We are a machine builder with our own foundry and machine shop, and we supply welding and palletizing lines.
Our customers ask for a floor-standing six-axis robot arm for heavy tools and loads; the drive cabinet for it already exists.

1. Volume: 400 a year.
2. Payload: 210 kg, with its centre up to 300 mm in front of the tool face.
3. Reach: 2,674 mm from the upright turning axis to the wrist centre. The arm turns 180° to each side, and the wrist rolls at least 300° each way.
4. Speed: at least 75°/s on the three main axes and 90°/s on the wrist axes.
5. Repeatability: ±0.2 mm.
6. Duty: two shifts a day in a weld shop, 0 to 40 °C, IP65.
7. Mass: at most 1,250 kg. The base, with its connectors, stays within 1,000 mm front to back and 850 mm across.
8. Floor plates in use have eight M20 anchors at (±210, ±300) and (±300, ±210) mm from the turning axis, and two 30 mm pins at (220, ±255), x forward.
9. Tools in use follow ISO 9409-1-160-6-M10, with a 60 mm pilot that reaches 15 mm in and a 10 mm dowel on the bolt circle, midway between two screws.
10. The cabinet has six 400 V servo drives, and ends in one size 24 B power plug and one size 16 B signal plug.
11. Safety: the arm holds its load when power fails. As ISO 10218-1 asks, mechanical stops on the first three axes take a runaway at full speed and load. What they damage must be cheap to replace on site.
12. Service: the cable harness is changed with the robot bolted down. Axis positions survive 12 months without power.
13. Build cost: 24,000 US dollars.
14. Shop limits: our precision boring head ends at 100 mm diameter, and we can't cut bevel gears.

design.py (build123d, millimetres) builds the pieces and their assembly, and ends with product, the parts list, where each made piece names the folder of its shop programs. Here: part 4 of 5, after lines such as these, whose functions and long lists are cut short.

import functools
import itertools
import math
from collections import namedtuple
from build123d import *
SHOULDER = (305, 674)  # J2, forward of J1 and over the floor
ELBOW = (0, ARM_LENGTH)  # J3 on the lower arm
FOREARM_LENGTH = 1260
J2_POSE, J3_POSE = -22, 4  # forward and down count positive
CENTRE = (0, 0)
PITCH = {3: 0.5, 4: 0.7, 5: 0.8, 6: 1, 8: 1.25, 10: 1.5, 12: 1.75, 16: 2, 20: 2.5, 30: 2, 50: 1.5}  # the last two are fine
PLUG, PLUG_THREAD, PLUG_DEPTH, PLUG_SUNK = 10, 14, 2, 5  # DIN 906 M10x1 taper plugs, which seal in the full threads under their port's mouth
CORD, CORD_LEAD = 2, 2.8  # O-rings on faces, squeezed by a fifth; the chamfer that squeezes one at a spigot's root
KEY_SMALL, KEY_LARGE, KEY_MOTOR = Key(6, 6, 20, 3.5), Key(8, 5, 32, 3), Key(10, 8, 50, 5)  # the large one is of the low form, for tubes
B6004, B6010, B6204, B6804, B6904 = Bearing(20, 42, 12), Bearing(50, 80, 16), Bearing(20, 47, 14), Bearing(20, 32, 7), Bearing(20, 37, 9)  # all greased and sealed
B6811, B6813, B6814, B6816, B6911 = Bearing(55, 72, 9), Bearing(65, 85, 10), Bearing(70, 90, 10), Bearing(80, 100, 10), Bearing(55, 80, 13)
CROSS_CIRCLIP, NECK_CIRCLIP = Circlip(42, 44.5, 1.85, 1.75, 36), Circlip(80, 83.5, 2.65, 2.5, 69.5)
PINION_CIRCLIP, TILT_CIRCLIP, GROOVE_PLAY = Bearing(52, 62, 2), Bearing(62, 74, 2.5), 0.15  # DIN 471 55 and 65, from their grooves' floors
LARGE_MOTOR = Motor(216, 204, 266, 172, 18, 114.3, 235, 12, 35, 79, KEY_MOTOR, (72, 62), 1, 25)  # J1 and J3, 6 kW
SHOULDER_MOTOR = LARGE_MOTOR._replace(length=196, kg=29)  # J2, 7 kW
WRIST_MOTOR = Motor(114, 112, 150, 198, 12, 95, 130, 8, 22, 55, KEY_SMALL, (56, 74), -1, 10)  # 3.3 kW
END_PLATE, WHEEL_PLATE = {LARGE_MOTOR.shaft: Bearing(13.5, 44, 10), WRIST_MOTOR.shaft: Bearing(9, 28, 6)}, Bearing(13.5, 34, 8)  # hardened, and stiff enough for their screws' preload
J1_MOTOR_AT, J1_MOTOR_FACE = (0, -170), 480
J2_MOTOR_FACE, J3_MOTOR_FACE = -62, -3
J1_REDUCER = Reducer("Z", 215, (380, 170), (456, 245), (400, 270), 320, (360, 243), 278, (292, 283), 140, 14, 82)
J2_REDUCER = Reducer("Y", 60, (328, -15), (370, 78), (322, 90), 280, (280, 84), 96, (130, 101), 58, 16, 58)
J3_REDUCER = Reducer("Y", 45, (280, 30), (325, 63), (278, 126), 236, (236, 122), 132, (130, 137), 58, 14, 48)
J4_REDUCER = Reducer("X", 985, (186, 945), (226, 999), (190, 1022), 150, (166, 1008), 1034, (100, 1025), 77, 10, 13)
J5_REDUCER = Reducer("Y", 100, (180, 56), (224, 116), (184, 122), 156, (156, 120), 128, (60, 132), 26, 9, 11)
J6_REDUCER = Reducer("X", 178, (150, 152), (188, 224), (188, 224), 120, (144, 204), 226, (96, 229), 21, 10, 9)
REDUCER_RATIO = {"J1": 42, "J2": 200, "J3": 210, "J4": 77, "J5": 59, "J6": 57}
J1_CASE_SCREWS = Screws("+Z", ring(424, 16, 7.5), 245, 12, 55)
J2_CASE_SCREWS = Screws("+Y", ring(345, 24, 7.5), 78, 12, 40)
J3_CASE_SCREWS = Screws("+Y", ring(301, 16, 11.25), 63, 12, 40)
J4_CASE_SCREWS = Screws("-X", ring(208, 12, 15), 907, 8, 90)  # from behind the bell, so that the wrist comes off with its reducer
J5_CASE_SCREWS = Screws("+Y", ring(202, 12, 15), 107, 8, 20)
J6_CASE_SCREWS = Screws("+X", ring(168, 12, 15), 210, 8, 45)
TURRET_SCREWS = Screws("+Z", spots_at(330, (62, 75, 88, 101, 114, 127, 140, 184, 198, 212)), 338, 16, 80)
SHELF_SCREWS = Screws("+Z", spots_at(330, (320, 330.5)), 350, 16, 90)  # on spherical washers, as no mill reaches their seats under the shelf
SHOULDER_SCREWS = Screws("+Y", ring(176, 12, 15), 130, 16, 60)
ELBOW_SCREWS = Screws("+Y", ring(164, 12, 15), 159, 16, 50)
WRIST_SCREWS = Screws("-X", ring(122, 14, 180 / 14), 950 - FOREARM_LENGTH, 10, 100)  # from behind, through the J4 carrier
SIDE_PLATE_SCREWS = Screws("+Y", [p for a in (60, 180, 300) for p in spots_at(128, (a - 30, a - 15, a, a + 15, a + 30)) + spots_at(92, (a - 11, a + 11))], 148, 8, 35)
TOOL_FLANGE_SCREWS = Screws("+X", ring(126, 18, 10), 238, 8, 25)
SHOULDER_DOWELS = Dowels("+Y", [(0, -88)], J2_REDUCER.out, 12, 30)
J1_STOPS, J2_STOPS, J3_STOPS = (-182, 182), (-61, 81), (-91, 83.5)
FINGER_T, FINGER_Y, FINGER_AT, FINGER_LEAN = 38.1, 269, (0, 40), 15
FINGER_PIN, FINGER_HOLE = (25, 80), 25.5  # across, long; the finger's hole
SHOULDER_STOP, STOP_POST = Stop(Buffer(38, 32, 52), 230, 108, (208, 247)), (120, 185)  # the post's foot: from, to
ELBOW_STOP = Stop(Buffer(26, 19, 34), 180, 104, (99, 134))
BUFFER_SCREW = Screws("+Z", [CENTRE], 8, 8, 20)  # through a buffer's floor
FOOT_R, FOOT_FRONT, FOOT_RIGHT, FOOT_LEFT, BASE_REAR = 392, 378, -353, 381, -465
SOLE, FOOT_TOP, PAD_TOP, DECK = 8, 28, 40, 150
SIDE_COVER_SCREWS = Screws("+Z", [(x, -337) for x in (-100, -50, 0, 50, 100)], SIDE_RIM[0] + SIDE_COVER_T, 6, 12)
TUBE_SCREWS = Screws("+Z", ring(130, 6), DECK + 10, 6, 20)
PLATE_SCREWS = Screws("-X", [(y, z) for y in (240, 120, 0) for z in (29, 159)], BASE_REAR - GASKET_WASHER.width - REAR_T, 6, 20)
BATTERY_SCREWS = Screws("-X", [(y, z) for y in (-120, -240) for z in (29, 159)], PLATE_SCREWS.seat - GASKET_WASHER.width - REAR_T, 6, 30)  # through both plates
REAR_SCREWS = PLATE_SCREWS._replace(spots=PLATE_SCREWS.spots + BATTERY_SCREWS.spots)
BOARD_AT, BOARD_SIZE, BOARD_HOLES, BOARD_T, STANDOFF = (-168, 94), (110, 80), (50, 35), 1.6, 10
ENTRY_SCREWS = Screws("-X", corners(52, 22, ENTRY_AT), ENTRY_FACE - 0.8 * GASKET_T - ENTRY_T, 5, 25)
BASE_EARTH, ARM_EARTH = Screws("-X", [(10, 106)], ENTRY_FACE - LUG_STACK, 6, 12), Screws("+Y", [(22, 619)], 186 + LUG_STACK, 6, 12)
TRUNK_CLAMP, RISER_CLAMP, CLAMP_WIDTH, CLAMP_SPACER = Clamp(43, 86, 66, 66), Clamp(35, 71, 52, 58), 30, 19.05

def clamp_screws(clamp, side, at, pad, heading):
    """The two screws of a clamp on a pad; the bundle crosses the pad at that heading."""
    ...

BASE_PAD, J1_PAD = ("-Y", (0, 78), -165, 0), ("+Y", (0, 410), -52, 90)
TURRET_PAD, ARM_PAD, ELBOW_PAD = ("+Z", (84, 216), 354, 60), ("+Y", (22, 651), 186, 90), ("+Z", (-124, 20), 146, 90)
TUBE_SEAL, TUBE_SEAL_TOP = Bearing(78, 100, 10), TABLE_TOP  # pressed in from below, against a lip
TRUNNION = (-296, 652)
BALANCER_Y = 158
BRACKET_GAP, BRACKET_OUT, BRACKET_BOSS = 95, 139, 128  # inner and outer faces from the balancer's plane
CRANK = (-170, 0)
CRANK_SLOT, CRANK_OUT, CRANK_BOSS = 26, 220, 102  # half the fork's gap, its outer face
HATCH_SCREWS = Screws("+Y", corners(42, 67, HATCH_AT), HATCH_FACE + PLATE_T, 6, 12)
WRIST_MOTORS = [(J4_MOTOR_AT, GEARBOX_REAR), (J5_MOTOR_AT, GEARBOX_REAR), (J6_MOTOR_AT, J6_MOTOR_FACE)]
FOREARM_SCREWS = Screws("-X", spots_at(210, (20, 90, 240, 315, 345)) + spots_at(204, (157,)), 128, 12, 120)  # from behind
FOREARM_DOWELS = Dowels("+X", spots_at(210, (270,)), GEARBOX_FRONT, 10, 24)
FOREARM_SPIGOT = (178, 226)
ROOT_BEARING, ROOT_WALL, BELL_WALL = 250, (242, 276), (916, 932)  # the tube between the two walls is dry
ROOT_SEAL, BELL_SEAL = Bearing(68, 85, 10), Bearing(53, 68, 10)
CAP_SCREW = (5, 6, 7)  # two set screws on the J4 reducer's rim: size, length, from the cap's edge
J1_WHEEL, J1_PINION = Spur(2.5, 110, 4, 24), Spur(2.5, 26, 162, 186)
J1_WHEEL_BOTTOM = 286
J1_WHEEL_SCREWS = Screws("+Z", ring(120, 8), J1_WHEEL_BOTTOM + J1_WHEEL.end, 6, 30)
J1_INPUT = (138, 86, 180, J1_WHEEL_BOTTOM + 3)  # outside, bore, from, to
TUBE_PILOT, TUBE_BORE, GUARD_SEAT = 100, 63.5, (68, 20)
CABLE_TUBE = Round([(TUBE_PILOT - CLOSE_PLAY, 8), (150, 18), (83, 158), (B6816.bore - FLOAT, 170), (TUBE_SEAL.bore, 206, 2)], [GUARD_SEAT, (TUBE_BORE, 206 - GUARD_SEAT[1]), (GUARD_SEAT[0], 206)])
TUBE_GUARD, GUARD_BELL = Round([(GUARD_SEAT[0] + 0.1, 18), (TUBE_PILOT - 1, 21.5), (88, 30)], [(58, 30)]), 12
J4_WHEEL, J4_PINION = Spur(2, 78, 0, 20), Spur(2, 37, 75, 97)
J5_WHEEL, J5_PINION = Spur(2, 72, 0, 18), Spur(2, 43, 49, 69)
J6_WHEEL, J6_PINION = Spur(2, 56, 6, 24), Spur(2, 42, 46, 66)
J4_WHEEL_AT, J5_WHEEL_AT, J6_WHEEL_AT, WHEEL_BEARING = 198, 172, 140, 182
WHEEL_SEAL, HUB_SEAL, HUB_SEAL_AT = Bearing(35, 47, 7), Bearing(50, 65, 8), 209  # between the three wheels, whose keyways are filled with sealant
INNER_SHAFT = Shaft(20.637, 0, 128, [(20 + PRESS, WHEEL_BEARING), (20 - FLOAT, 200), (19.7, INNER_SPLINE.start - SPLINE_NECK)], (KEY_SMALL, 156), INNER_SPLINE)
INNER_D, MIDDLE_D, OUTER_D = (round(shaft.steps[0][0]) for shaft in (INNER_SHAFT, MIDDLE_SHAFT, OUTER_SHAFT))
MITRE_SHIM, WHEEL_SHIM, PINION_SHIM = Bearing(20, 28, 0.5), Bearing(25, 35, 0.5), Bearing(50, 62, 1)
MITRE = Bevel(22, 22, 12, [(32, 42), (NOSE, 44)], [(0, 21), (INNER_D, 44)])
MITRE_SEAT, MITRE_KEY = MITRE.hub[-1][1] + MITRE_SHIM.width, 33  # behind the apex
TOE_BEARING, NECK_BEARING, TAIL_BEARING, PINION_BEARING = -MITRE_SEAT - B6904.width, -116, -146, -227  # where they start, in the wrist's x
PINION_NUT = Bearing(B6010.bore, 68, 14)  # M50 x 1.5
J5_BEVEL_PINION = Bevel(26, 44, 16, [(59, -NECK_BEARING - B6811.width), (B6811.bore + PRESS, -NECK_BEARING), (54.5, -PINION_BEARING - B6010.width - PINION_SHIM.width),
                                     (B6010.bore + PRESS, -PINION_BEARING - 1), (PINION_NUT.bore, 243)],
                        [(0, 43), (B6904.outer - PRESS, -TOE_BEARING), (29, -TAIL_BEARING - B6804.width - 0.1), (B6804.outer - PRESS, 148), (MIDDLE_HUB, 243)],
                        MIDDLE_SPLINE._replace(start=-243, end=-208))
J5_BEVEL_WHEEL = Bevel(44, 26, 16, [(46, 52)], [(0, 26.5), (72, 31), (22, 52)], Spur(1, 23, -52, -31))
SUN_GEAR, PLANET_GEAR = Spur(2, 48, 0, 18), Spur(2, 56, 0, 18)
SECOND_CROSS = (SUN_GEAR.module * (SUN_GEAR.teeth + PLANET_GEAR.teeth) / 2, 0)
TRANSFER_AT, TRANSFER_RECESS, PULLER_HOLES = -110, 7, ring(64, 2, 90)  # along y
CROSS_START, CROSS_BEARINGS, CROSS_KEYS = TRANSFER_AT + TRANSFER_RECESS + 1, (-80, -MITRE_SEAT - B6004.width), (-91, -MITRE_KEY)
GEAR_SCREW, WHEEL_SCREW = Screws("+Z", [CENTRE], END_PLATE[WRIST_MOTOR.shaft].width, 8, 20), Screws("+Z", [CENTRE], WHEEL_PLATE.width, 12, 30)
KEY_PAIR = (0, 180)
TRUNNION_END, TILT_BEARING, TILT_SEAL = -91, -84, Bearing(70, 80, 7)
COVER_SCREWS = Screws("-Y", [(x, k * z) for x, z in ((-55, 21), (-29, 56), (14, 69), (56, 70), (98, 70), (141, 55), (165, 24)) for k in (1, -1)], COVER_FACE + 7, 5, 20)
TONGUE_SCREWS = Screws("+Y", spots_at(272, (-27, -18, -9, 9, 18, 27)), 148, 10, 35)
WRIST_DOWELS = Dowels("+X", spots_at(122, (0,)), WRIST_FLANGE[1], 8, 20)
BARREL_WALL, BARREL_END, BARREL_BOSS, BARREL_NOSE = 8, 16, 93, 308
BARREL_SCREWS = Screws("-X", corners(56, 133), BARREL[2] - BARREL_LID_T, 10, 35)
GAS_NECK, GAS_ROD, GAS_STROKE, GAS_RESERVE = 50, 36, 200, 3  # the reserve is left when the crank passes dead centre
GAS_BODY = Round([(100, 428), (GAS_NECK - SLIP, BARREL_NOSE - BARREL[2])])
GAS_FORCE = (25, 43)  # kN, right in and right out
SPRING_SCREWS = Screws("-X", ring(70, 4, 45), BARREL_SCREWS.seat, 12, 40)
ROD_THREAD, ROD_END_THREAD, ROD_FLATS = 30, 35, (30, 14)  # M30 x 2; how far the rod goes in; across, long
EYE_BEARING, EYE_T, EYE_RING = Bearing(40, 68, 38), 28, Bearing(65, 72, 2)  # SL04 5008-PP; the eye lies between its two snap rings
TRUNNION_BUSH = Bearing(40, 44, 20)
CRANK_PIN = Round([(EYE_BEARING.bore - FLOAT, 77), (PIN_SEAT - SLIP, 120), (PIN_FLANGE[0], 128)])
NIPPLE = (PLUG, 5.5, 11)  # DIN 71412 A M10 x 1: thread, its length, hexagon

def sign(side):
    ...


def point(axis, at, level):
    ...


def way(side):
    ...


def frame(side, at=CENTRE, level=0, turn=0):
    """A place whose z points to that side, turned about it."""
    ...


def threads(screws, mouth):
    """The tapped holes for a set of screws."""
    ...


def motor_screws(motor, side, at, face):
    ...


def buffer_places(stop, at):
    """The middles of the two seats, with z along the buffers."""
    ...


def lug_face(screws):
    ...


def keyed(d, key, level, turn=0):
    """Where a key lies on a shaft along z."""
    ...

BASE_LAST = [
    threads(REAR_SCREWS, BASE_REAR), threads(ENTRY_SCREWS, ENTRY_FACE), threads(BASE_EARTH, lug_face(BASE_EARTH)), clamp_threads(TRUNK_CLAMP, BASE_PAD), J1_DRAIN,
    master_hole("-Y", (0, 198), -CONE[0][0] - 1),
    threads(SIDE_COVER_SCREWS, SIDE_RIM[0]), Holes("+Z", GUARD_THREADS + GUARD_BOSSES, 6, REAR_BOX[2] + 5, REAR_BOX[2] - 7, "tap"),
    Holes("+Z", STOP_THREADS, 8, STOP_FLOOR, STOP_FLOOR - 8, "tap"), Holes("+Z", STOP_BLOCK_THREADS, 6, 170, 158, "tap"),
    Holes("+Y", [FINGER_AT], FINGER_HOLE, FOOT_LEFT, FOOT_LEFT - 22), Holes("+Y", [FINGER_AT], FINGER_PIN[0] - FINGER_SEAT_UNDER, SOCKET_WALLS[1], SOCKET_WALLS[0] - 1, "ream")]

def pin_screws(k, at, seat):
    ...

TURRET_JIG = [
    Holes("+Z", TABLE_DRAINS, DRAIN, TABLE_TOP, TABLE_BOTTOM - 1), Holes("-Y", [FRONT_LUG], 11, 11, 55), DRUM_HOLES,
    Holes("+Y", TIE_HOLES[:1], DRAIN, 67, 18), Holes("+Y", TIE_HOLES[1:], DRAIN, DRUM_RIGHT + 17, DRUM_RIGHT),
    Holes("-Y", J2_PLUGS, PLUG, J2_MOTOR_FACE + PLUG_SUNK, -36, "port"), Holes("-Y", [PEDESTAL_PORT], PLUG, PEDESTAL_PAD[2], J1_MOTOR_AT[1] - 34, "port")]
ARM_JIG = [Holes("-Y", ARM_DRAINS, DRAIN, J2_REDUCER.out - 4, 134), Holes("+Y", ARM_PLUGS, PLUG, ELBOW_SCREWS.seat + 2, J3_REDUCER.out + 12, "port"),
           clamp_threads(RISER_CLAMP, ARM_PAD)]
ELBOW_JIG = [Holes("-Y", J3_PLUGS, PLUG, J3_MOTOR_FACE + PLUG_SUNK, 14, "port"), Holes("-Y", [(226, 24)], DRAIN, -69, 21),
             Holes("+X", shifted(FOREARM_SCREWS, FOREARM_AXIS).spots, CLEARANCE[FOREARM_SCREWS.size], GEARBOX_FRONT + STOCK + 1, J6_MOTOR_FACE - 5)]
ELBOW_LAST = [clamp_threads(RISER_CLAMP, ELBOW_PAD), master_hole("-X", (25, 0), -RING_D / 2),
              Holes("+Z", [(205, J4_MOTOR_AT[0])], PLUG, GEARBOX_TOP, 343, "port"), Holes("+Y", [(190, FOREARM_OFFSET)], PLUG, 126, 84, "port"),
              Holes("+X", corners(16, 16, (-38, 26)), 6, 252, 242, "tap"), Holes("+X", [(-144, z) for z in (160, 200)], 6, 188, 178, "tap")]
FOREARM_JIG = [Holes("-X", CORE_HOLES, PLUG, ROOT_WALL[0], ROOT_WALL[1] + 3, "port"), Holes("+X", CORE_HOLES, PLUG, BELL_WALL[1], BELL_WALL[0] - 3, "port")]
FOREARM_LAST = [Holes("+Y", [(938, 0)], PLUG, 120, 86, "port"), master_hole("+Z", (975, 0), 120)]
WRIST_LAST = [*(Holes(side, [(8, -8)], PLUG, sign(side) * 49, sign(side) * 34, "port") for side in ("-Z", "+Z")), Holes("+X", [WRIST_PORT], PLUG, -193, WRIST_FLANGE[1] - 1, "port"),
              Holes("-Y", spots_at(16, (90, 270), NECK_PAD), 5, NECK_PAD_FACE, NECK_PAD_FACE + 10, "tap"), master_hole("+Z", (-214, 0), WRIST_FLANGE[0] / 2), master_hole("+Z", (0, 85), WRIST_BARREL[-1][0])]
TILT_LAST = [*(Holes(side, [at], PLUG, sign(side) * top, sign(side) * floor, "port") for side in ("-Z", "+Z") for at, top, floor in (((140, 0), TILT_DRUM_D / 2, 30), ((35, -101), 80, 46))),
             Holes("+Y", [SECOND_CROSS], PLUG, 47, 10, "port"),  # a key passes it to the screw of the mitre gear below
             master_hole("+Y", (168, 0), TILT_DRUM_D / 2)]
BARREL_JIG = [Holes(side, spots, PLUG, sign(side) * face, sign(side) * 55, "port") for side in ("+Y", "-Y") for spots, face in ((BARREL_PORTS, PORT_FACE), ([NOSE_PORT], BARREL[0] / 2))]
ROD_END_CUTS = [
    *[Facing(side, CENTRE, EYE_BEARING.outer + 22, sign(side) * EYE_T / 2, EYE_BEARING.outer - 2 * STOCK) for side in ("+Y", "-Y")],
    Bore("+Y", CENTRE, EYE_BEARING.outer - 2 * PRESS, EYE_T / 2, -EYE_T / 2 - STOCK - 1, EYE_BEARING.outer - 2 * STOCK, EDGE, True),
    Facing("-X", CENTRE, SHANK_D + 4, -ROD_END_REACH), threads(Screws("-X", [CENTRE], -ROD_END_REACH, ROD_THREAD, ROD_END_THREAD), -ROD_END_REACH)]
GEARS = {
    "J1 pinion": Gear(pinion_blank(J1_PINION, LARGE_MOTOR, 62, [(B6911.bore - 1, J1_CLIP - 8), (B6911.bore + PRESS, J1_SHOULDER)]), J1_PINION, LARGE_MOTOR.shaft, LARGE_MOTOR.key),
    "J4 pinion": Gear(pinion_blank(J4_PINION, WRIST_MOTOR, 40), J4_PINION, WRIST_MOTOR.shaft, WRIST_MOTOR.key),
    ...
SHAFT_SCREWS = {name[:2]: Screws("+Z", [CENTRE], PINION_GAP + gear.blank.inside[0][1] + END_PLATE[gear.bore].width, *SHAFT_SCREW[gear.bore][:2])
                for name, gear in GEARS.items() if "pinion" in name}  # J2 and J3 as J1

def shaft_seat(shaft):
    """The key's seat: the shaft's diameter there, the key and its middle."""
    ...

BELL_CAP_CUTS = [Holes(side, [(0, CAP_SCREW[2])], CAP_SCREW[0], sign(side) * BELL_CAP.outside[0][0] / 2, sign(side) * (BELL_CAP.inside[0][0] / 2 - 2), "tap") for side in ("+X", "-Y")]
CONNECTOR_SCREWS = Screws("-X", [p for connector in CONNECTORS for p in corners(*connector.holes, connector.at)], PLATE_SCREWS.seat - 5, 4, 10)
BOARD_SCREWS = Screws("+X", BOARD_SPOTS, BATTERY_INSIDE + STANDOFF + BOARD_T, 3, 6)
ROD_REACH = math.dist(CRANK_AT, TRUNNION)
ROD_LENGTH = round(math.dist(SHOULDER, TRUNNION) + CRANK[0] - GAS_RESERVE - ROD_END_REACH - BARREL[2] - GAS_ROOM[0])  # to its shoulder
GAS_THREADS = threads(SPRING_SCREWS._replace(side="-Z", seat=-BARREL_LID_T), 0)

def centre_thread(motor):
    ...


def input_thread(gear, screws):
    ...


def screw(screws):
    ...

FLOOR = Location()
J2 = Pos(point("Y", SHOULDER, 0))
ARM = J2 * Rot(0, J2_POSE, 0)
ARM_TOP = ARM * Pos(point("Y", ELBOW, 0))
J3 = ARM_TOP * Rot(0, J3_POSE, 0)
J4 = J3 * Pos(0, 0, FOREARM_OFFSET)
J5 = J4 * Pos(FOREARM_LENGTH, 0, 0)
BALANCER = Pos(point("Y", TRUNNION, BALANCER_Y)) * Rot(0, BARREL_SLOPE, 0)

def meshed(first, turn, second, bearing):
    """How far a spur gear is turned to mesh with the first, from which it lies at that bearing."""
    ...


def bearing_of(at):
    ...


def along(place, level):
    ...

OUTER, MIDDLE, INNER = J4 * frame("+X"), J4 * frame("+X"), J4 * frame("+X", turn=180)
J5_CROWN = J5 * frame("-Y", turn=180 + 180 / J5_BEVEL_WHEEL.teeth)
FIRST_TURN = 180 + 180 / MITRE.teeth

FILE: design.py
SECOND_TURN = meshed(SUN_GEAR, FIRST_TURN, PLANET_GEAR, 0)
FIRST, SECOND = J5 * frame("+Y", turn=FIRST_TURN), J5 * frame("+Y", SECOND_CROSS, turn=SECOND_TURN)

J6_MITRE = J5 * frame("-X", level=SECOND_CROSS[0], turn=180 + 180 / MITRE.teeth - SECOND_TURN)
J1_ROTOR = frame("+Z", J1_MOTOR_AT, J1_MOTOR_FACE, meshed(J1_WHEEL, 0, J1_PINION, -90)) * Rot(180, 0, 0)
J2_ROTOR, J3_ROTOR = J2 * frame("+Y", level=J2_MOTOR_FACE), J3 * frame("+Y", level=J3_MOTOR_FACE)
WRIST_ROTORS = [J3 * frame("+X", at, face, meshed(wheel, turn, pinion, bearing_of(at)))
                for (at, face), wheel, turn, pinion in zip(WRIST_MOTORS, (J4_WHEEL, J5_WHEEL, J6_WHEEL), (0, 0, 180), (J4_PINION, J5_PINION, J6_PINION))]
LARGE_CASES = [frame("-Z", J1_MOTOR_AT, J1_MOTOR_FACE, -90), J3_ROTOR * Rot(0, 0, 180)]
SHOULDER_CASE = J2_ROTOR * Rot(0, 0, 90)
WRIST_CASES = [J3 * frame("+X", at, face, turn) for (at, face), turn in zip(WRIST_MOTORS, (0, 180, 180))]
MITRES = [along(INNER, FOREARM_LENGTH), FIRST, SECOND, J6_MITRE]
GEAR_FACES = [along(place, -MITRE.bore[0][1]) for place in MITRES] + [along(shaft, TRANSFER_AT + TRANSFER_RECESS) * Rot(180, 0, 0) for shaft in (FIRST, SECOND)]
WHEEL_FACE = along(J5_CROWN, -J5_BEVEL_WHEEL.bore[-2][1])
SMALL_BEARINGS = [along(INNER, INNER_SHAFT.start)] + [along(shaft, level) for shaft in (FIRST, SECOND) for level in CROSS_BEARINGS]
HUB_BEARINGS = [along(MIDDLE, J4_WHEEL_AT), along(MIDDLE, FOREARM_LENGTH + NECK_BEARING)]
TUBE_BEARING = Pos(0, 0, J1_WHEEL_BOTTOM + J1_WHEEL.end - B6816.width)
TUBE_START = DECK - CABLE_TUBE.outside[0][1]
GUARDS = [frame("-Z", level=TUBE_START + TUBE_GUARD.outside[0][1]), frame("+Z", level=TUBE_START + CABLE_TUBE.outside[-1][1] - TUBE_GUARD.outside[0][1])]
PIN_SIDES = (("-Y", -1), ("+Y", 1))
PIN_FLOOR = BRACKET_OUT - 18
CLAMP_PADS = [(FLOOR, BASE_PAD), (FLOOR, J1_PAD), (FLOOR, TURRET_PAD), (ARM, ARM_PAD), (J3, ELBOW_PAD)]
CLAMP_FEET = [link * frame(side, at, level, heading if side == "+Z" else -heading) for link, (side, at, level, heading) in CLAMP_PADS]
TRUNK_CLAMPS = [along(foot, CLAMP_SPACER + TRUNK_CLAMP.height / 2) for foot in CLAMP_FEET[:2]]  # their middles; the bundle runs along x
RISER_CLAMPS = [along(foot, RISER_CLAMP.height / 2) for foot in CLAMP_FEET[2:]]
LUGS = [link * frame(screws.side, *screws.spots, lug_face(screws), turn) for link, screws, turn in ((FLOOR, BASE_EARTH, 90), (ARM, ARM_EARTH, 90))]
CAP_SCREWS = [along(OUTER, J4_REDUCER.seat) * frame(holes.side, *holes.spots, sign(holes.side) * (J4_REDUCER.flange[0] / 2 + CAP_SCREW[1])) for holes in BELL_CAP_CUTS]
GASKET_WASHERS = [frame("-X", at, face) for screws, face in ((REAR_SCREWS, BASE_REAR), (BATTERY_SCREWS, PLATE_SCREWS.seat)) for at in screws.spots]
ROD_END = BALANCER * Pos(ROD_REACH, 0, 0)
EYE_FRAME, CRANK_PIN_FRAME = ROD_END * frame("+Y", level=-EYE_BEARING.width / 2), ARM * frame("+Y", CRANK, CRANK_OUT - CRANK_PIN.outside[1][1])
FINGER_FRAME = Pos(point("Y", FINGER_AT, FINGER_Y)) * Rot(0, -FINGER_LEAN, 0) * frame("-Y")
SHOULDER_BUFFERS, ELBOW_BUFFERS = buffer_places(SHOULDER_STOP, SHOULDER), [ARM * place for place in buffer_places(ELBOW_STOP, ELBOW)]

# Each set of screws: the link's frame, and the pattern
SCREWS = {
    "Tube screw": [(FLOOR, TUBE_SCREWS)], "Plate screw": [(FLOOR, PLATE_SCREWS)], "Connector screw": [(FLOOR, CONNECTOR_SCREWS)], "Battery screw": [(FLOOR, BATTERY_SCREWS)],
    "Board screw": [(FLOOR, BOARD_SCREWS)], "Earth screw": [(FLOOR, BASE_EARTH), (ARM, ARM_EARTH)], "Entry screw": [(FLOOR, ENTRY_SCREWS)], "Side cover screw": [(FLOOR, SIDE_COVER_SCREWS)],
    "Trunk clamp screw": [(link, clamp_screws(TRUNK_CLAMP, *pad)) for link, pad in CLAMP_PADS[:2]],
    "Riser clamp screw": [(link, clamp_screws(RISER_CLAMP, *pad)) for link, pad in CLAMP_PADS[2:]],
    "Gear screw": [(face, GEAR_SCREW) for face in GEAR_FACES], "Wheel screw": [(WHEEL_FACE, WHEEL_SCREW)], "Wrist screw": [(J5, WRIST_SCREWS)],
    "Spring screw": [(BALANCER, SPRING_SCREWS)], "Shelf screw": [(FLOOR, SHELF_SCREWS)], "Buffer screw": [(place, BUFFER_SCREW) for place in SHOULDER_BUFFERS + ELBOW_BUFFERS],
    "Large shaft screw": [(rotor, SHAFT_SCREWS["J1"]) for rotor in (J1_ROTOR, J2_ROTOR, J3_ROTOR)],
    "Wrist shaft screw": [(rotor, SHAFT_SCREWS[f"J{k + 4}"]) for k, rotor in enumerate(WRIST_ROTORS)],
    "J1 case screw": [(FLOOR, J1_CASE_SCREWS)], "J2 case screw": [(J2, J2_CASE_SCREWS)], "J3 case screw": [(J3, J3_CASE_SCREWS)],
    "J4 case screw": [(J4, J4_CASE_SCREWS)], "J5 case screw": [(J5, J5_CASE_SCREWS)], "J6 case screw": [(J5, J6_CASE_SCREWS)],
    "Centre gear screw": [(FLOOR, J1_WHEEL_SCREWS)], "Turret screw": [(FLOOR, TURRET_SCREWS)], "Shoulder screw": [(ARM, SHOULDER_SCREWS)],
    "Elbow screw": [(ARM_TOP, ELBOW_SCREWS)], "Forearm screw": [(J4, FOREARM_SCREWS)], "Hatch screw": [(ARM, HATCH_SCREWS)],
    "Side plate screw": [(J5, SIDE_PLATE_SCREWS)], "Tongue screw": [(J5, TONGUE_SCREWS)], "Cover screw": [(J5, COVER_SCREWS)], "Flange screw": [(J5, TOOL_FLANGE_SCREWS)],
    "Lid screw": [(BALANCER, BARREL_SCREWS)],
    "Pin screw": [(FLOOR, pin_screws(k, TRUNNION, BALANCER_Y + k * PIN_FLOOR)) for _, k in PIN_SIDES] + [(ARM, pin_screws(1, CRANK, CRANK_OUT))],
    "Large motor screw": [(FLOOR, motor_screws(LARGE_MOTOR, "+Z", J1_MOTOR_AT, J1_MOTOR_FACE)), (J2, motor_screws(LARGE_MOTOR, "-Y", CENTRE, J2_MOTOR_FACE)),
                          (J3, motor_screws(LARGE_MOTOR, "-Y", CENTRE, J3_MOTOR_FACE))],
    "Wrist motor screw": [(J3, motor_screws(WRIST_MOTOR, "-X", at, face)) for at, face in WRIST_MOTORS]}


def screwed(name):
    return [link * frame(screws.side, at, screws.seat) * screw(screws) for link, screws in SCREWS[name] for at in screws.spots]


def pinned(link, dowels):
    return link * frame(dowels.side, dowels.spots[0], dowels.joint - dowels.length / 2)


def placed(places, piece):
    return [place * piece for place in places]


def shaft_key(place, shaft):
    return along(place, shaft.start) * keyed(*shaft_seat(shaft))


def clamp_halves(middles, clamp):
    return [middle * Rot(turn, 0, 0) * Pos(0, 0, -clamp.height / 2) for middle in middles for turn in (0, 180)]


GEAR_KEYS = [place * keyed(INNER_D, KEY_SMALL, level, turn) for places, level in ((MITRES, -MITRE_KEY), ((FIRST, SECOND), CROSS_KEYS[0])) for place in places for turn in KEY_PAIR]
J4_OUTPUT_SCREWS = WRIST_SCREWS._replace(seat=WRIST_SCREWS.seat + FOREARM_LENGTH)
J1_OUTPUT_SCREWS = TURRET_SCREWS._replace(spots=TURRET_SCREWS.spots + SHELF_SCREWS.spots)
# Each gear room runs in grease, and has a plug to fill it and one to let it out: J1, J2, J3, the elbow's gear case, J4 with J5, the transfer case, and J6.
PORTS = {"Base": (FLOOR, BASE_LAST), "Turret": (FLOOR, TURRET_JIG), "Lower arm": (ARM, ARM_JIG), "Balancer barrel": (BALANCER, BARREL_JIG), "Elbow housing": (J3, ELBOW_JIG + ELBOW_LAST),
         "Forearm": (J4, FOREARM_JIG + FOREARM_LAST), "Wrist body": (J5, WRIST_LAST), "Tilt housing": (J5, TILT_LAST)}
GREASE_PLUGS = [(name, link * frame(holes.side, at, holes.top - sign(holes.side) * PLUG_DEPTH))
                for name, (link, cuts) in PORTS.items() for holes in cuts if holes.kind == "port" for at in holes.spots]


def plate_on(rotor, joint, motor):
    return along(rotor, SHAFT_SCREWS[joint].seat - END_PLATE[motor.shaft].width)


# ================================================================ The product
def c(name, *numbers):
    """Copies of a piece, by number."""
    return [f"{name}-{n}" for n in numbers or (1,)]


def every(name):
    return c(name, *range(1, sum(len(screws.spots) for _, screws in SCREWS[name]) + 1))


def two(name, k):
    return c(name, 2 * k - 1, 2 * k)


def four(name, k):
    return c(name, *range(4 * k - 3, 4 * k + 1))


def motor_fixed(size, k):
    return [f"{size} motor {part}-{k}" for part in ("case", "stator", "brake", "encoder", "O-ring")] + c(f"{size} motor bearing", 2 * k - 1, 2 * k)


def motor_unit(size, k):
    return motor_fixed(size, k) + c(f"{size} motor rotor", k)


def reducer_fixed(joint):
    return c(f"{joint} reducer case") + c(f"{joint} reducer O-ring") + c(f"{joint} main bearing", 1, 2)


def reducer_output(joint):
    return c(f"{joint} reducer carrier") + c(f"{joint} output O-ring") * (joint != "J6")


def reducer_unit(joint):
    return reducer_fixed(joint) + reducer_output(joint) + c(f"{joint} reducer input")


def plugs(*pieces):
    return [f"Grease plug-{k}" for k, (piece, _) in enumerate(GREASE_PLUGS, 1) if piece in pieces]


def rings(name, k=1):
    return c(f"{name} bearing inner ring", k) + c(f"{name} bearing outer ring", k)


def fastened(k):
    """What holds the k-th gear of the wrist on its shaft: the four mitre gears, then the two transfer gears."""
    return c("Small end plate", k + 3) + c("Gear screw", k) + two("Small key", k)


def mitre(k):
    return c("Mitre gear", k) + c("Mitre shim", k) + fastened(k)


def trunk_clamp(k):
    return c("Clamp spacer", k) + two("Trunk clamp half", k) + two("Trunk clamp screw", k)


def riser_clamp(k):
    return two("Riser clamp half", k) + two("Riser clamp screw", k)


def at(link, *xyz):
    return [round(v, 3) for v in (link * Pos(*xyz)).position]


def toward(link, *xyz):
    return [round(v, 6) for v in (link * Pos(*xyz)).position - link.position]


def tapped(holes):
    return [{"male": False, "d": holes.d, "pitch": PITCH[holes.d], "from": point(holes.side[1], p, holes.top), "to": point(holes.side[1], p, holes.floor)} for p in holes.spots]


WHITE, BLACK, IRON, GEAR_STEEL = "#f2f2f0 paint", "#202022 paint", "ductile iron", "case-hardening steel 16MnCr5"  # the iron is EN-GJS-500-7


def made(names, material, finish):
    return {name: {"folder": name.lower().replace(" ", "_"), "material": material, "finish": finish} for name in names}


def bought(title, material, finish, grams=None, **more):
    return {"bought": title, "material": material, "finish": finish, **({"grams": round(grams, 1)} if grams else {}), **more}


def motor_pieces(size, motor, title):
    shares = {"case": ("aluminium A380", BLACK, 0.22), "stator": ("copper", "copper", 0.39), "rotor": ("steel C45", "bright steel", 0.24),
              "brake": ("steel C45", "zinc steel", 0.12), "encoder": ("PBT-GF30", "green plastic", 0.01), "bearing": ("bearing steel", "ground steel", 0.01),
              "O-ring": ("rubber NBR", "black rubber", 0)}
    return {f"{size} motor {part}": bought(title, material, finish, 1000 * motor.kg * share, **({"threads": tapped(centre_thread(motor))} if part == "rotor" else {}))
            for part, (material, finish, share) in shares.items()}


def reducer_pieces(joint, reducer, torque, finish, case=None, carrier=None, shaft=None):
    """case, carrier, shaft: their tapped holes."""
    title = f"{joint} cycloidal reducer {torque} N m, ratio {REDUCER_RATIO[joint]}, with main bearings and lip seal"
    case, carrier, shaft = ({"threads": tapped(holes)} if holes else {} for holes in (case, carrier and threads(carrier, reducer.out), shaft))
    return {f"{joint} reducer case": bought(title, "steel C45", finish, 360 * reducer.kg, **case), f"{joint} reducer O-ring": bought(title, "rubber NBR", "black rubber"),
            f"{joint} reducer carrier": bought(title, "steel C45", "dark grey steel", 570 * reducer.kg, **carrier),
            f"{joint} main bearing": bought(title, "bearing steel", "ground steel"),
            **({} if reducer is J6_REDUCER else {f"{joint} output O-ring": bought(title, "rubber NBR", "black rubber")}),
            f"{joint} reducer input": bought(title, GEAR_STEEL, "ground steel", 40 * reducer.kg, **shaft)}


def thread(male, d, start, end):
    return {"male": male, "d": d, "pitch": PITCH[d], "from": [0, 0, start], "to": [0, 0, end]}


def bearing_pieces(name, title):
    return {f"{name} bearing {part} ring": bought(title, "bearing steel", "ground steel") for part in ("inner", "outer")}


GAS_TITLE = f"pulling nitrogen gas spring for robot arms, {GAS_BODY.outside[0][0]} x {GAS_STROKE} stroke, {GAS_FORCE[0]} to {GAS_FORCE[1]} kN, with rod guide, wiper, test coupling and burst plug"
ENTRY_TITLE = "split cable entry frame with slit grommets, for cables with plugs, IP66"
MOTOR_FITTINGS = "absolute encoder, which also reads the thermal protector in the winding"
PIECES = {
    **made(["Base", "Turret", "Lower arm", "Elbow housing", "Forearm", "Wrist body", "Tilt housing", "Side plate", "Balancer barrel"], IRON, WHITE),
    **made(["Rod end"], IRON, WHITE), **made(GEARS, GEAR_STEEL, "ground steel"),
    **made(["Inner shaft", "Middle shaft", "Outer shaft", "Cross shaft", "Mitre shaft", "Mitre spacer", "Seal ring"], "alloy steel 42CrMo4", "ground steel"),
    **made(["Trunnion pin", "Crank pin", "Large end plate", "Small end plate", "Wheel end plate"], "alloy steel 42CrMo4", "blackened steel"),
    **made(["Tool flange"], "steel C45", "#77797c steel"), **made(["Cable tube"], "steel C45", "blackened steel"), **made(["Tube guard"], "acetal (POM)", "black plastic"),
    **made(["Wrist cover", "Bell cap", "Connector plate", "Battery cover"], "aluminium 6061-T6", WHITE), **made(["Clamp spacer"], "aluminium 6061-T6", "aluminium"),
    **made(["Arm hatch", "Barrel lid", "Side cover"], "mild steel S235", WHITE), **made(["Stop finger", "Shoulder buffer", "Elbow buffer"], "mild steel S235", "zinc steel"),
    **made(["Plate gasket", "Battery gasket", "Cover gasket"], "rubber NBR", "black rubber"), **made(["Battery board"], "FR4", "green plastic"),
    **motor_pieces("Large", LARGE_MOTOR, f"AC servo motor 400 V 6 kW, 28.6 N m, 3000 rpm max, with 24 V 50 N m brake and {MOTOR_FITTINGS}"),
    **motor_pieces("Shoulder", SHOULDER_MOTOR, f"AC servo motor 400 V 7 kW, 33 N m, 3000 rpm max, with 24 V 50 N m brake and {MOTOR_FITTINGS}"),
    **motor_pieces("Wrist", WRIST_MOTOR, f"AC servo motor 400 V 3.3 kW, 10.5 N m, 3000 rpm, with 24 V 18 N m brake and {MOTOR_FITTINGS}"),
    **reducer_pieces("J1", J1_REDUCER, 3100, "#c8c8c6 paint", carrier=J1_OUTPUT_SCREWS, shaft=threads(J1_WHEEL_SCREWS, J1_INPUT[3])),
    **reducer_pieces("J2", J2_REDUCER, 4900, "dark grey steel", carrier=SHOULDER_SCREWS), **reducer_pieces("J3", J3_REDUCER, 4900, "dark grey steel", carrier=ELBOW_SCREWS),
    **reducer_pieces("J4", J4_REDUCER, 1370, "dark grey steel", case=threads(J4_CASE_SCREWS, J4_REDUCER.seat)),
    **reducer_pieces("J5", J5_REDUCER, 1370, "dark grey steel", carrier=SIDE_PLATE_SCREWS, shaft=input_thread(J5_BEVEL_WHEEL, WHEEL_SCREW)),
    **reducer_pieces("J6", J6_REDUCER, 780, WHITE, carrier=TOOL_FLANGE_SCREWS, shaft=input_thread(MITRE, GEAR_SCREW)),
    **bearing_pieces("Shaft", "BEARING 6004"), **bearing_pieces("Wheel", "BEARING 6204"),
    **{piece: entry for name, number, size in (("Tube", 6816, B6816), ("Root", 6814, B6814), ("Tilt", 6813, B6813), ("Hub", 6811, B6811), ("Pinion", 6010, B6010), ("Tail", 6804, B6804), ("Toe", 6904, B6904), ("Support", 6911, B6911))
       for piece, entry in bearing_pieces(name, f"ball bearing {number}-2RS, {size.bore} x {size.outer} x {size.width}").items()},
    "J5 bevel pinion": bought("lapped bevel pinion, module 2.5, 26 teeth, 60 HRC, with a pointed spline", GEAR_STEEL, "ground steel", threads=[thread(True, PINION_NUT.bore, -J5_BEVEL_PINION.hub[-1][1], PINION_BEARING + 1)]),
    "J5 bevel wheel": bought("lapped bevel wheel, module 2.5, 44 teeth, 60 HRC, splined", GEAR_STEEL, "ground steel"),
    "Mitre gear": bought("lapped mitre gear, module 2.5, 22 teeth, 60 HRC", GEAR_STEEL, "ground steel"),
    "Pinion nut": bought("self-locking slotted bearing nut M50 x 1.5, 68 x 14", "steel C45", "blackened steel", threads=[thread(False, PINION_NUT.bore, 0, PINION_NUT.width)]),
    **{name: bought(f"shim DIN 988 {size.bore} x {size.outer} x {size.width}", "spring steel", "bright steel")
       for name, size in (("Mitre shim", MITRE_SHIM), ("Wheel shim", WHEEL_SHIM), ("Pinion shim", PINION_SHIM))},
    **{name: bought(f"parallel key DIN6885 A {key.width} x {key.height} x {key.length}, steel C45", "steel C45", "bright steel")
       for name, key in (("Large key", KEY_LARGE), ("Small key", KEY_SMALL))},
    "Trunnion bush": bought(f"wrapped composite bush {TRUNNION_BUSH.bore} x {TRUNNION_BUSH.outer} x {TRUNNION_BUSH.width}", "mild steel strip with sintered bronze and PTFE lining", "tin-plated steel"),

    **{name: bought(f"bore circlip DIN 472 {size.bore} x {size.thickness}, groove {size.groove} x {size.width}", "spring steel", "blackened spring steel", grams, flexible=True)
       for name, size, grams in (("Circlip", CROSS_CIRCLIP, 5.4), ("Neck circlip", NECK_CIRCLIP, 22))},
    **{name: bought(f"rotary shaft seal {size.bore} x {size.outer} x {size.width}, type {form}, nbr", "rubber", "black rubber", grams)
       for name, size, form, grams in (("Tube seal", TUBE_SEAL, "AS", 56), ("Tilt seal", TILT_SEAL, "AS", 18), ("Root seal", ROOT_SEAL, "A", 38), ("Bell seal", BELL_SEAL, "A", 28),
                                       ("Wheel seal", WHEEL_SEAL, "A", 11), ("Hub seal", HUB_SEAL, "A", 21))},
    "Gas spring body": bought(GAS_TITLE, "alloy steel 42CrMo4", "blackened steel", 13500, threads=tapped(GAS_THREADS)),
    "Gas spring rod": bought(GAS_TITLE, "alloy steel 42CrMo4", "chrome", threads=[thread(True, ROD_THREAD, ROD_LENGTH + ROD_END_THREAD, ROD_LENGTH + 5)]),
    "Tube O-ring": {"bought": f"ORING {TUBE_PILOT}x{CORD}"}, "Forearm O-ring": {"bought": f"ORING {FOREARM_SPIGOT[0]}x{CORD}"}, "Gasket washer": {"bought": "ISO7089 M6"},
    **{name: bought(f"shaft circlip DIN 471 {d} x {size.width}, groove {size.bore} x {size.width + GROOVE_PLAY:g}", "spring steel", "blackened spring steel", grams, flexible=True)
       for name, d, size, grams in (("Support circlip", B6911.bore, PINION_CIRCLIP, 11.4), ("Tilt circlip", B6813.bore, TILT_CIRCLIP, 18.2))},
    "Shelf washer": bought("spherical washer with its seat, DIN 6319 C and D, 17 x 30", "steel C45", "blackened steel"),
    **bearing_pieces("Eye", f"sealed full-complement roller bearing SL04 5008-PP, {EYE_BEARING.bore} x {EYE_BEARING.outer} x {EYE_BEARING.width}, with a greasing groove"),
    "Eye ring": bought(f"snap ring for a bearing {EYE_BEARING.outer} across, {EYE_RING.width} thick", "spring steel", "blackened spring steel", flexible=True),
    "Grease nipple": bought("grease nipple M10x1, DIN 71412 A, straight", "zinc steel", "zinc steel", 7, threads=[{**thread(True, NIPPLE[0], -NIPPLE[1], 0), "pitch": 1}]),
    "Finger pin": bought(f"hardened dowel pin {FINGER_PIN[0]} m6 x {FINGER_PIN[1]} with a thread to draw it, steel, ISO 8735", "bearing steel", "ground steel"),
    "Grease plug": bought("taper screw plug DIN906 M10x1, steel, hexagon socket 5", "mild steel S235", "zinc steel", 3.9, threads=[{**thread(True, PLUG, 0, -8), "pitch": 1}]),
    "Standoff": bought("brass board post, 5.5 hexagon x 10, with an M3 stud and an M3 thread", "brass", "brass", 2, threads=[thread(True, 3, 0, -6), thread(False, 3, STANDOFF, STANDOFF - 7)]),
    **{f"{name} clamp half": bought(f"half of a pipe clamp DIN 3015-1, rubber-lined, bore {clamp.bore}", "aluminium A380", "aluminium") for name, clamp in (("Trunk", TRUNK_CLAMP), ("Riser", RISER_CLAMP))},
    "Entry frame": bought(ENTRY_TITLE, "PA6-GF30", "black plastic"), **{f"Entry {part}": bought(ENTRY_TITLE, "rubber NBR", "black rubber") for part in ("gasket", "grommets")},
    "Earth lug": bought("bare ring terminal 6 mm2, M6", "copper", "tin", 2.1), "Earth washer": bought("toothed lock washer DIN 6798 A 6.4", "spring steel", "zinc steel", 0.4),
    "Power connector": bought("heavy-duty connector 24 B, bulkhead housing with keyed modular insert, 690 V, 9 x 40 A, 12 x 16 A, 12 x 10 A and earth, IP65", "aluminium A380", "grey paint", 480),
    "Signal connector": bought("heavy-duty connector 16 B, bulkhead housing with keyed insert, 40 x 10 A, IP65", "aluminium A380", "grey paint", 340),
    **{f"{name} connector gasket": bought(f"flange gasket for a {size} B bulkhead housing, NBR", "rubber NBR", "black rubber") for name, size in (("Power", 24), ("Signal", 16))},
    "Arm dowel": {"bought": f"ISO2338 {SHOULDER_DOWELS.d}x{SHOULDER_DOWELS.length}"}, "Forearm dowel": {"bought": f"ISO2338 {FOREARM_DOWELS.d}x{FOREARM_DOWELS.length}"},
    "Wrist dowel": {"bought": f"ISO2338 {WRIST_DOWELS.d}x{WRIST_DOWELS.length}"},
    "Cap set screw": {"bought": f"ISO4026 M{CAP_SCREW[0]}x{CAP_SCREW[1]}"},
    **{name: {"bought": f"ISO4762 M{sets[0][1].size}x{sets[0][1].length}", "finish": "blackened steel"} for name, sets in SCREWS.items()}}
PIECES["J4 case screw"]["finish"] = WHITE
PIECES["Rod end"]["threads"] = tapped(ROD_END_CUTS[-1])

BODIES = {
    "base": c("Base") + c("Finger pin"),
    "stop finger": c("Stop finger"),
    "turret": c("Turret") + reducer_output("J1") + every("Turret screw") + every("Shelf screw") + c("Shelf washer", 1, 2) + c("Arm dowel", 3) + c("Tube seal") + c("Support bearing outer ring")
    + motor_fixed("Large", 1) + motor_fixed("Shoulder", 1) + c("Large motor screw", *range(1, 9)) + reducer_fixed("J2") + every("J2 case screw")
    + c("Trunnion pin", 1, 2) + c("Pin screw", *range(1, 9)) + plugs("Turret") + trunk_clamp(2) + riser_clamp(1) + c("Shoulder buffer", 1, 2) + c("Buffer screw", 1, 2),
    "J1 centre gear": c("J1 reducer input") + c("J1 centre gear") + every("Centre gear screw") + c("Tube bearing outer ring"),
    "J1 rotor": c("Large motor rotor") + c("J1 pinion") + c("Large end plate") + c("Large shaft screw") + c("Support bearing inner ring") + c("Support circlip"),
    "J2 rotor": c("Shoulder motor rotor") + c("J2 reducer input") + c("Large shaft screw", 2),
    "lower arm": c("Lower arm") + reducer_output("J2") + reducer_output("J3") + every("Shoulder screw") + every("Elbow screw") + c("Arm dowel", 1, 2) + c("Arm hatch") + every("Hatch screw")
    + c("Crank pin") + four("Pin screw", 3) + c("Eye bearing inner ring") + c("Grease nipple") + riser_clamp(2) + c("Earth lug", 2) + c("Earth washer", 2) + c("Earth screw", 2) + plugs("Lower arm")
    + c("Elbow buffer", 1, 2) + c("Buffer screw", 3, 4),
    "barrel": c("Balancer barrel") + c("Barrel lid") + every("Lid screw") + c("Trunnion bush", 1, 2) + c("Gas spring body") + every("Spring screw") + plugs("Balancer barrel"),
    "rod": c("Gas spring rod") + c("Rod end") + c("Eye bearing outer ring") + c("Eye ring", 1, 2),
    "forearm": c("Elbow housing") + c("Forearm") + c("Forearm O-ring") + every("Forearm screw") + c("Forearm dowel") + reducer_fixed("J3") + every("J3 case screw") + motor_fixed("Large", 2)
    + four("Large motor screw", 3) + [copy for k in (1, 2, 3) for copy in motor_fixed("Wrist", k)] + every("Wrist motor screw") + reducer_fixed("J4") + every("J4 case screw")
    + c("Bell cap") + c("Cap set screw", 1, 2) + c("Shaft bearing outer ring") + c("Root bearing outer ring") + c("Root seal") + c("Bell seal") + plugs("Elbow housing", "Forearm") + riser_clamp(3),
    "J3 rotor": c("Large motor rotor", 2) + c("J3 reducer input") + c("Large shaft screw", 3),
    **{f"J{k + 3} rotor": c("Wrist motor rotor", k) + c(f"J{k + 3} pinion") + c("Small end plate", k) + c("Wrist shaft screw", k) for k in (1, 2, 3)},
    "outer shaft": c("Outer shaft") + c("J4 wheel") + c("Large key") + c("Root bearing inner ring") + c("Hub bearing outer ring") + c("Hub seal") + c("J4 reducer input"),
    "middle shaft": c("Middle shaft") + c("J5 wheel") + c("Large key", 2) + c("Wheel bearing outer ring") + c("Wheel seal") + c("Hub bearing inner ring", 1, 2)
    + c("J5 bevel pinion") + c("Pinion bearing inner ring") + c("Pinion shim") + c("Pinion nut") + c("Tail bearing outer ring") + c("Toe bearing outer ring"),
    "inner shaft": c("Inner shaft") + c("J6 wheel") + c("Small key", 13) + c("Shaft bearing inner ring") + c("Wheel bearing inner ring")
    + c("Mitre shaft") + c("Mitre spacer") + mitre(1) + c("Tail bearing inner ring") + c("Toe bearing inner ring"),
    "wrist": c("Wrist body") + reducer_output("J4") + every("Wrist screw") + c("Wrist dowel") + reducer_fixed("J5") + every("J5 case screw") + c("Hub bearing outer ring", 2)
    + c("Pinion bearing outer ring") + c("Neck circlip") + c("Shaft bearing outer ring", 2, 3) + c("Circlip") + c("Tilt bearing inner ring") + c("Tilt circlip") + c("Seal ring") + plugs("Wrist body"),
    "J5 input": c("J5 reducer input") + c("J5 bevel wheel") + c("Wheel shim") + c("Wheel end plate") + c("Wheel screw"),
    **{f"{name.lower()} cross shaft": c("Cross shaft", k) + c(f"{name} transfer gear") + fastened(k + 4) + mitre(k + 1) + c("Shaft bearing inner ring", 2 * k, 2 * k + 1)
       for k, name in ((1, "First"), (2, "Second"))},
    "tilt": c("Tilt housing") + c("Side plate") + every("Side plate screw") + every("Tongue screw") + reducer_output("J5") + c("Wrist cover") + c("Cover gasket") + every("Cover screw")
    + reducer_fixed("J6") + every("J6 case screw") + c("Wrist dowel", 2, 3) + c("Shaft bearing outer ring", 4, 5) + c("Circlip", 2) + c("Tilt bearing outer ring") + c("Tilt seal") + plugs("Tilt housing"),
    "J6 input": c("J6 reducer input") + mitre(4),
    "flange": c("Tool flange") + reducer_output("J6") + every("Flange screw") + c("Wrist dowel", 4)}

PRESSED = [  # of each bearing, one ring only
    ("Tube bearing outer ring-1", "J1 centre gear-1"), ("Tube seal-1", "Turret-1"), ("Support bearing inner ring-1", "J1 pinion-1"), ("Tube guard-1", "Cable tube-1"), ("Tube guard-2", "Cable tube-1"),
    ("Arm dowel-1", "J2 reducer carrier-1"), ("Arm dowel-2", "J3 reducer carrier-1"), ("Arm dowel-3", "J1 reducer carrier-1"), ("Forearm dowel-1", "Elbow housing-1"),
    ("Wrist dowel-1", "J4 reducer carrier-1"), ("Wrist dowel-2", "J5 reducer carrier-1"), ("Wrist dowel-3", "Tilt housing-1"), ("Wrist dowel-4", "J6 reducer carrier-1"),
    *[(copy, "Balancer barrel-1") for copy in c("Trunnion bush", 1, 2)], ("Eye bearing outer ring-1", "Rod end-1"),
    ("J4 wheel-1", "Outer shaft-1"), ("Root bearing inner ring-1", "J4 wheel-1"), ("Hub seal-1", "J4 wheel-1"), ("Root seal-1", "Forearm-1"), ("Bell seal-1", "Forearm-1"),
    ("J5 wheel-1", "Middle shaft-1"), ("Hub bearing inner ring-1", "J5 wheel-1"), ("Wheel bearing outer ring-1", "J5 wheel-1"), ("Wheel seal-1", "J5 wheel-1"),
    ("J6 wheel-1", "Inner shaft-1"), ("Shaft bearing inner ring-1", "Inner shaft-1"),
    ("Hub bearing inner ring-2", "J5 bevel pinion-1"), ("Pinion bearing inner ring-1", "J5 bevel pinion-1"), ("Tail bearing outer ring-1", "J5 bevel pinion-1"), ("Toe bearing outer ring-1", "J5 bevel pinion-1"),
    *[(copy, f"Cross shaft-{k}") for k in (1, 2) for copy in c("Shaft bearing inner ring", 2 * k, 2 * k + 1)],
    ("Seal ring-1", "Wrist body-1"), ("Tilt bearing outer ring-1", "Tilt housing-1"), ("Tilt seal-1", "Tilt housing-1"), ("Finger pin-1", "Base-1")]


def hinge(name, on, moves, place, level=0, span=None):
    """A hinge about a place's z."""
    return {"name": name, "type": "hinge", "on": on, "moves": moves, "at": at(place, 0, 0, level), "axis": toward(place, 0, 0, 1), **({"range": span} if span else {})}


def spindle(body, on, place, level=0):
    return hinge(body, on, body, place, level)


JOINTS = [
    hinge("J1", "base", "turret", FLOOR, J1_REDUCER.seat, [-180, 180]),
    hinge("J2", "turret", "lower arm", J2 * frame("+Y"), J2_REDUCER.seat, [-60 - J2_POSE, 80 - J2_POSE]),
    hinge("J3", "lower arm", "forearm", J3 * frame("+Y"), J3_REDUCER.seat, [-90 - J3_POSE, 83 - J3_POSE]),
    hinge("J4", "forearm", "wrist", OUTER, FOREARM_LENGTH, [-360, 360]),
    hinge("J5", "wrist", "tilt", J5 * frame("+Y"), 0, [-120, 120]),
    hinge("J6", "tilt", "flange", J5 * frame("+X"), J6_REDUCER.out, [-360, 360]),
    spindle("J1 centre gear", "turret", FLOOR, J1_WHEEL_BOTTOM), spindle("J1 rotor", "turret", J1_ROTOR), spindle("J2 rotor", "turret", J2_ROTOR), spindle("J3 rotor", "forearm", J3_ROTOR),
    *[spindle(f"J{k + 4} rotor", "forearm", place) for k, place in enumerate(WRIST_ROTORS)],
    spindle("outer shaft", "forearm", OUTER, ROOT_BEARING), spindle("middle shaft", "forearm", MIDDLE, J5_WHEEL_AT), spindle("inner shaft", "forearm", INNER, J6_WHEEL_AT),
    spindle("J5 input", "wrist", J5_CROWN, -J5_REDUCER.seat), spindle("first cross shaft", "tilt", FIRST, CROSS_BEARINGS[1]),
    spindle("second cross shaft", "tilt", SECOND, CROSS_BEARINGS[1]), spindle("J6 input", "tilt", J6_MITRE, SECOND_CROSS[0] - J6_REDUCER.seat),
    hinge("stop finger", "base", "stop finger", FINGER_FRAME, span=[-2 * FINGER_LEAN, 0]),
    hinge("trunnions", "turret", "barrel", BALANCER * frame("+Y")),
    {"name": "balancer stroke", "type": "slide", "on": "barrel", "moves": "rod", "at": at(BALANCER, BARREL_NOSE, 0, 0), "axis": toward(BALANCER, 1, 0, 0)}]


def stops(joint, ends, pose, *pairs):
    return [{"joint": joint, "at": end - pose, "between": list(pair)} for end, pair in zip(ends, pairs)]


FINGER_IN_SOCKET = [("Stop finger-1", "Base-1")] * 2  # J1 ends where its dog can tip the finger no further
STOPS = [*stops("J1", J1_STOPS, 0, *FINGER_IN_SOCKET), *stops("stop finger", (-FINGER_LEAN, FINGER_LEAN), FINGER_LEAN, *FINGER_IN_SOCKET),
         *stops("J2", J2_STOPS, J2_POSE, *[("Lower arm-1", copy) for copy in c("Shoulder buffer", 1, 2)]),
         *stops("J3", J3_STOPS, J3_POSE, *[("Elbow housing-1", copy) for copy in c("Elbow buffer", 1, 2)])]


def reduced(follower, joint, k=1):
    return {"follows": follower, "drive": joint, "ratio": k * REDUCER_RATIO[joint], "between": [f"{joint} reducer input-1", f"{joint} reducer carrier-1"], "unit": True}


def geared(follower, driver, ratio, *between):
    return {"follows": follower, "drive": driver, "ratio": ratio, "between": list(between)}


# The wrist is a differential drive. Against the forearm, the middle shaft also turns once with each turn of J4, and the inner shaft
# once with J4 and once backward with J5; the controller adds these turns to the J5 and J6 motors. Each couple follows one joint
COUPLES = [
    reduced("J1 centre gear", "J1", -1), geared("J1 rotor", "J1 centre gear", J1_WHEEL.teeth / J1_PINION.teeth, "J1 pinion-1", "J1 centre gear-1"),
    reduced("J2 rotor", "J2"), reduced("J3 rotor", "J3"),
    reduced("outer shaft", "J4"), geared("J4 rotor", "outer shaft", -J4_WHEEL.teeth / J4_PINION.teeth, "J4 pinion-1", "J4 wheel-1"),
    reduced("J5 input", "J5"), geared("middle shaft", "J5 input", -J5_BEVEL_WHEEL.teeth / J5_BEVEL_PINION.teeth, "J5 bevel pinion-1", "J5 bevel wheel-1"),
    geared("J5 rotor", "middle shaft", -J5_WHEEL.teeth / J5_PINION.teeth, "J5 pinion-1", "J5 wheel-1"),
    reduced("J6 input", "J6"), geared("second cross shaft", "J6 input", -1, "Mitre gear-3", "Mitre gear-4"),
    geared("first cross shaft", "second cross shaft", -PLANET_GEAR.teeth / SUN_GEAR.teeth, "First transfer gear-1", "Second transfer gear-1"),
    geared("inner shaft", "first cross shaft", -1, "Mitre gear-1", "Mitre gear-2"),
    geared("J6 rotor", "inner shaft", -J6_WHEEL.teeth / J6_PINION.teeth, "J6 pinion-1", "J6 wheel-1")]


def drive(joint, size, k, rated, peak, speed, **more):
    return {"joint": joint, "by": [f"{size} motor case-{k}", f"{size} motor rotor-{k}"], "rated": rated, "peak": peak, "speed": speed, "brake": True, **more}


# Rated: the motor's torque times the ratio times 0.8, or the reducer's rating if that is less. Peak: the reducer's limit.
# The balancer pulls with 25 to 39 kN, and takes up to 6,600 N m off J2. The J6 motor turns with J4 as well as with J5
DRIVES = [drive("J1", "Large", 1, 3100, 7800, 100), drive("J2", "Shoulder", 1, 4900, 12200, 90), drive("J3", "Large", 2, 4800, 12200, 85),
          drive("J4", "Wrist", 1, 1337, 3300, 109), drive("J5", "Wrist", 2, 1337, 3300, 105, **{"with": "J4"}), drive("J6", "Wrist", 3, 720, 1800, 200, **{"with": "J5"})]


def put(copies, link=None, side="+Z", travel=120):
    return {"put": copies, "from": toward(link, *way(side)), "travel": travel} if link else {"put": copies}


def led(copies, link, *moves):
    return {"put": copies, "path": [toward(link, *move) for move in moves]}


def group(name, *steps):
    return {"group": name, "steps": list(steps)}


def key_in(copy, shaft):
    return put([copy], shaft, "+X", 12)


def keys_in(k, shaft, end=1):
    """A pair of keys, brought over that end of the shaft."""
    return [led([copy], shaft, (5 * side, 0, 0), (0, 0, 30 * end)) for copy, side in zip(two("Small key", k), (1, -1))]


def plug_steps(*pieces):
    return [put([f"Grease plug-{k}"], place, "+Z", 20) for k, (piece, place) in enumerate(GREASE_PLUGS, 1) if piece in pieces]


def motor_steps(size, k, joint, rotor, on_shaft, screws):
    """Its gear is screwed to the shaft, then the motor goes in and is screwed down."""
    return [group(f"{joint} motor", put(motor_unit(size, k)), *[put([copy], rotor, "+Z", 140) for copy in on_shaft]), put([f"@{joint} motor"], rotor, "-Z", 200), put(screws, rotor, "-Z", 45)]


def each(copies, link, side, travel):
    return [put([copy], link, side, travel) for copy in copies]


def mitre_steps(k):
    """Shim, keys, gear, end plate and screw."""
    place = MITRES[k - 1]
    return [put(c("Mitre shim", k), place, "+Z", 30), *keys_in(k, place), *each(c("Mitre gear", k) + fastened(k)[:2], place, "+Z", 40)]


def cross_steps(k, shaft, *way_in):
    """The shaft goes in with its bearings, shim and keys; the mitre gear is slid on from inside, and then the end plate with the screw in it."""
    plate, screw = fastened(k + 1)[:2]
    return [group(f"cross shaft {k}", put(c("Cross shaft", k)), put(rings("Shaft", 2 * k), shaft, "-Z", 50), put(rings("Shaft", 2 * k + 1), shaft, "+Z", 50),
                  *mitre_steps(k + 1)[:3], *keys_in(k + 4, shaft, -1)),
            put([f"@cross shaft {k}"], shaft, "-Z", 110), put(c("Circlip", k), shaft, "-Z", 40), led(c("Mitre gear", k + 1), J5, (0, 26, 0), *way_in),
            group(f"end plate {k}", put([plate]), put([screw], shaft, "+Z", 30)), led([f"@end plate {k}"], J5, (0, 18, 0), *way_in)]


def buffer_steps(name, places, screws):
    return [put(copy, place, "+Z", 60) for k, (place, screw) in enumerate(zip(places, screws), 1) for copy in (c(name, k), c("Buffer screw", screw))]


def clamp_steps(copies, foot, travel=130):
    return [*each(copies[:-2], foot, "+Z", travel), put(copies[-2:], foot, "+Z", travel)]


# Each dowel is pressed into its carrier or housing on the bench, over an anvil, so that no bearing takes the force.
ORDER = [
    put(c("Base")), *plug_steps("Base"), put(c("Stop finger"), FLOOR, "+Z", 220), put(c("Finger pin"), FLOOR, "+Y", 160),
    *[put(copies, FLOOR, "-X", 190) for copies in (c("Entry frame") + c("Entry gasket") + c("Entry grommets"), every("Entry screw"), c("Earth lug"), c("Earth washer"), c("Earth screw"))],
    group("cable tube", put(c("Cable tube")), put(c("Tube O-ring"), FLOOR, "-Z", 20), put(c("Tube guard"), FLOOR, "-Z", 30)), put(["@cable tube"], FLOOR), put(every("Tube screw"), FLOOR),
    group("J1 reducer", put(reducer_unit("J1")), put(c("Arm dowel", 3), FLOOR, travel=20)), put(["@J1 reducer"], FLOOR, travel=200), put(every("J1 case screw"), FLOOR),
    group("centre gear", put(c("J1 centre gear")), put(rings("Tube"), FLOOR, travel=20)), put(["@centre gear"], FLOOR), put(every("Centre gear screw"), FLOOR),
    group("turret", put(c("Turret")), put(c("Tube seal"), FLOOR, "-Z", 70)), put(["@turret"], FLOOR, travel=200),
    led(c("Tube guard", 2), FLOOR, (0, 0, 200), (0, -400, 0)), put(every("Turret screw"), FLOOR, travel=85),
    *[led([copy], FLOOR, (0, 0, 92), (-60, 100, 0), (0, 0, 120)) for copy in c("Shelf washer", 1, 2) + every("Shelf screw")],
    *plug_steps("Turret"), *clamp_steps(trunk_clamp(2), CLAMP_FEET[1]), *clamp_steps(riser_clamp(1), CLAMP_FEET[2]),
    *buffer_steps("Shoulder buffer", SHOULDER_BUFFERS, (1, 2)),
    group("J1 pinion", put(c("J1 pinion")), *[put(copies, J1_ROTOR, "-Z", 150) for copies in (rings("Support"), c("Support circlip"))]),
    *motor_steps("Large", 1, "J1", J1_ROTOR, ["@J1 pinion"] + c("Large end plate") + c("Large shaft screw"), four("Large motor screw", 1)),
    group("J2 reducer", put(reducer_fixed("J2") + reducer_output("J2")), put(c("Arm dowel"), FLOOR, "+Y", 30)), put(["@J2 reducer"], FLOOR, "+Y", 200), put(every("J2 case screw"), FLOOR, "+Y", 50),
    *motor_steps("Shoulder", 1, "J2", J2_ROTOR, c("J2 reducer input") + c("Large shaft screw", 2), four("Large motor screw", 2)),
    put(c("Lower arm"), FLOOR, "+Y", 250), put(every("Shoulder screw"), FLOOR, "+Y", 70), *plug_steps("Lower arm"), *buffer_steps("Elbow buffer", ELBOW_BUFFERS, (3, 4)),
    group("balancer", put(c("Balancer barrel")), *plug_steps("Balancer barrel"), put(c("Trunnion bush"), BALANCER, "-Y", 30), put(c("Trunnion bush", 2), BALANCER, "+Y", 30),
          group("spring", put(c("Gas spring body") + c("Gas spring rod")), put(c("Barrel lid"), BALANCER, "-X", 40), put(every("Spring screw"), BALANCER, "-X", 50)),
          put(["@spring"], BALANCER, "-X", 560), put(every("Lid screw"), BALANCER, "-X", 45),
          group("eye", put(c("Rod end")), put(rings("Eye"), BALANCER, "+Y", 45), put(c("Eye ring"), BALANCER, "-Y", 15), put(c("Eye ring", 2), BALANCER, "+Y", 15)),
          put(["@eye"], BALANCER, "+X", 45)),
    put(["@balancer"], BALANCER, "-X", 600), put(c("Trunnion pin"), FLOOR, "-Y", 70), put(c("Trunnion pin", 2) + c("Crank pin"), FLOOR, "+Y", 130),
    put(four("Pin screw", 1), FLOOR, "-Y", 35), put(four("Pin screw", 2) + four("Pin screw", 3) + c("Grease nipple"), FLOOR, "+Y", 35),
    group("elbow", put(c("Elbow housing")), *plug_steps("Elbow housing"), *clamp_steps(riser_clamp(3), CLAMP_FEET[4]), put(c("Forearm dowel"), J3, "+X", 20),
          group("inner shaft", put(c("Inner shaft")), key_in("Small key-13", INNER), put(c("J6 wheel"), J3, "-X", 60), put(rings("Shaft"), J3, "-X", 20)), put(["@inner shaft"], J3, "+X", 130),
          group("middle shaft", put(c("Middle shaft")), key_in("Large key-2", MIDDLE), put(c("J5 wheel"), J3, "-X", 50), put(rings("Wheel"), J3, "-X", 30), put(c("Wheel seal"), J3, "-X", 20),
                put(rings("Hub"), J3, "+X", 880)),
          put(["@middle shaft"], J3, "+X", 1000),
          group("outer shaft", put(c("Outer shaft")), key_in("Large key-1", OUTER), put(c("J4 wheel"), J3, "-X", 50), put(c("Hub seal"), J3, "-X", 30), put(rings("Root"), J3, "+X", 780)),
          put(["@outer shaft"], J3, "+X", 1000),
          group("forearm", put(c("Forearm")), put(c("Forearm O-ring"), J3, "-X", 20), put(c("Root seal"), J3, "-X", 60), put(c("Bell seal"), J3, "+X", 80), *plug_steps("Forearm")),
          put(["@forearm"], J3, "+X", 950), put(every("Forearm screw"), J3, "-X", 125),
          group("J3 reducer", put(reducer_fixed("J3") + reducer_output("J3")), put(c("Arm dowel", 2), J3, "+Y", 20)), put(["@J3 reducer"], J3, "+Y", 140), put(every("J3 case screw"), J3, "+Y", 45)),
    put(["@elbow"], J3, "-Y", 150), put(every("Elbow screw"), J3, "+Y", 60),
    *motor_steps("Large", 2, "J3", J3_ROTOR, c("J3 reducer input") + c("Large shaft screw", 3), four("Large motor screw", 3)),
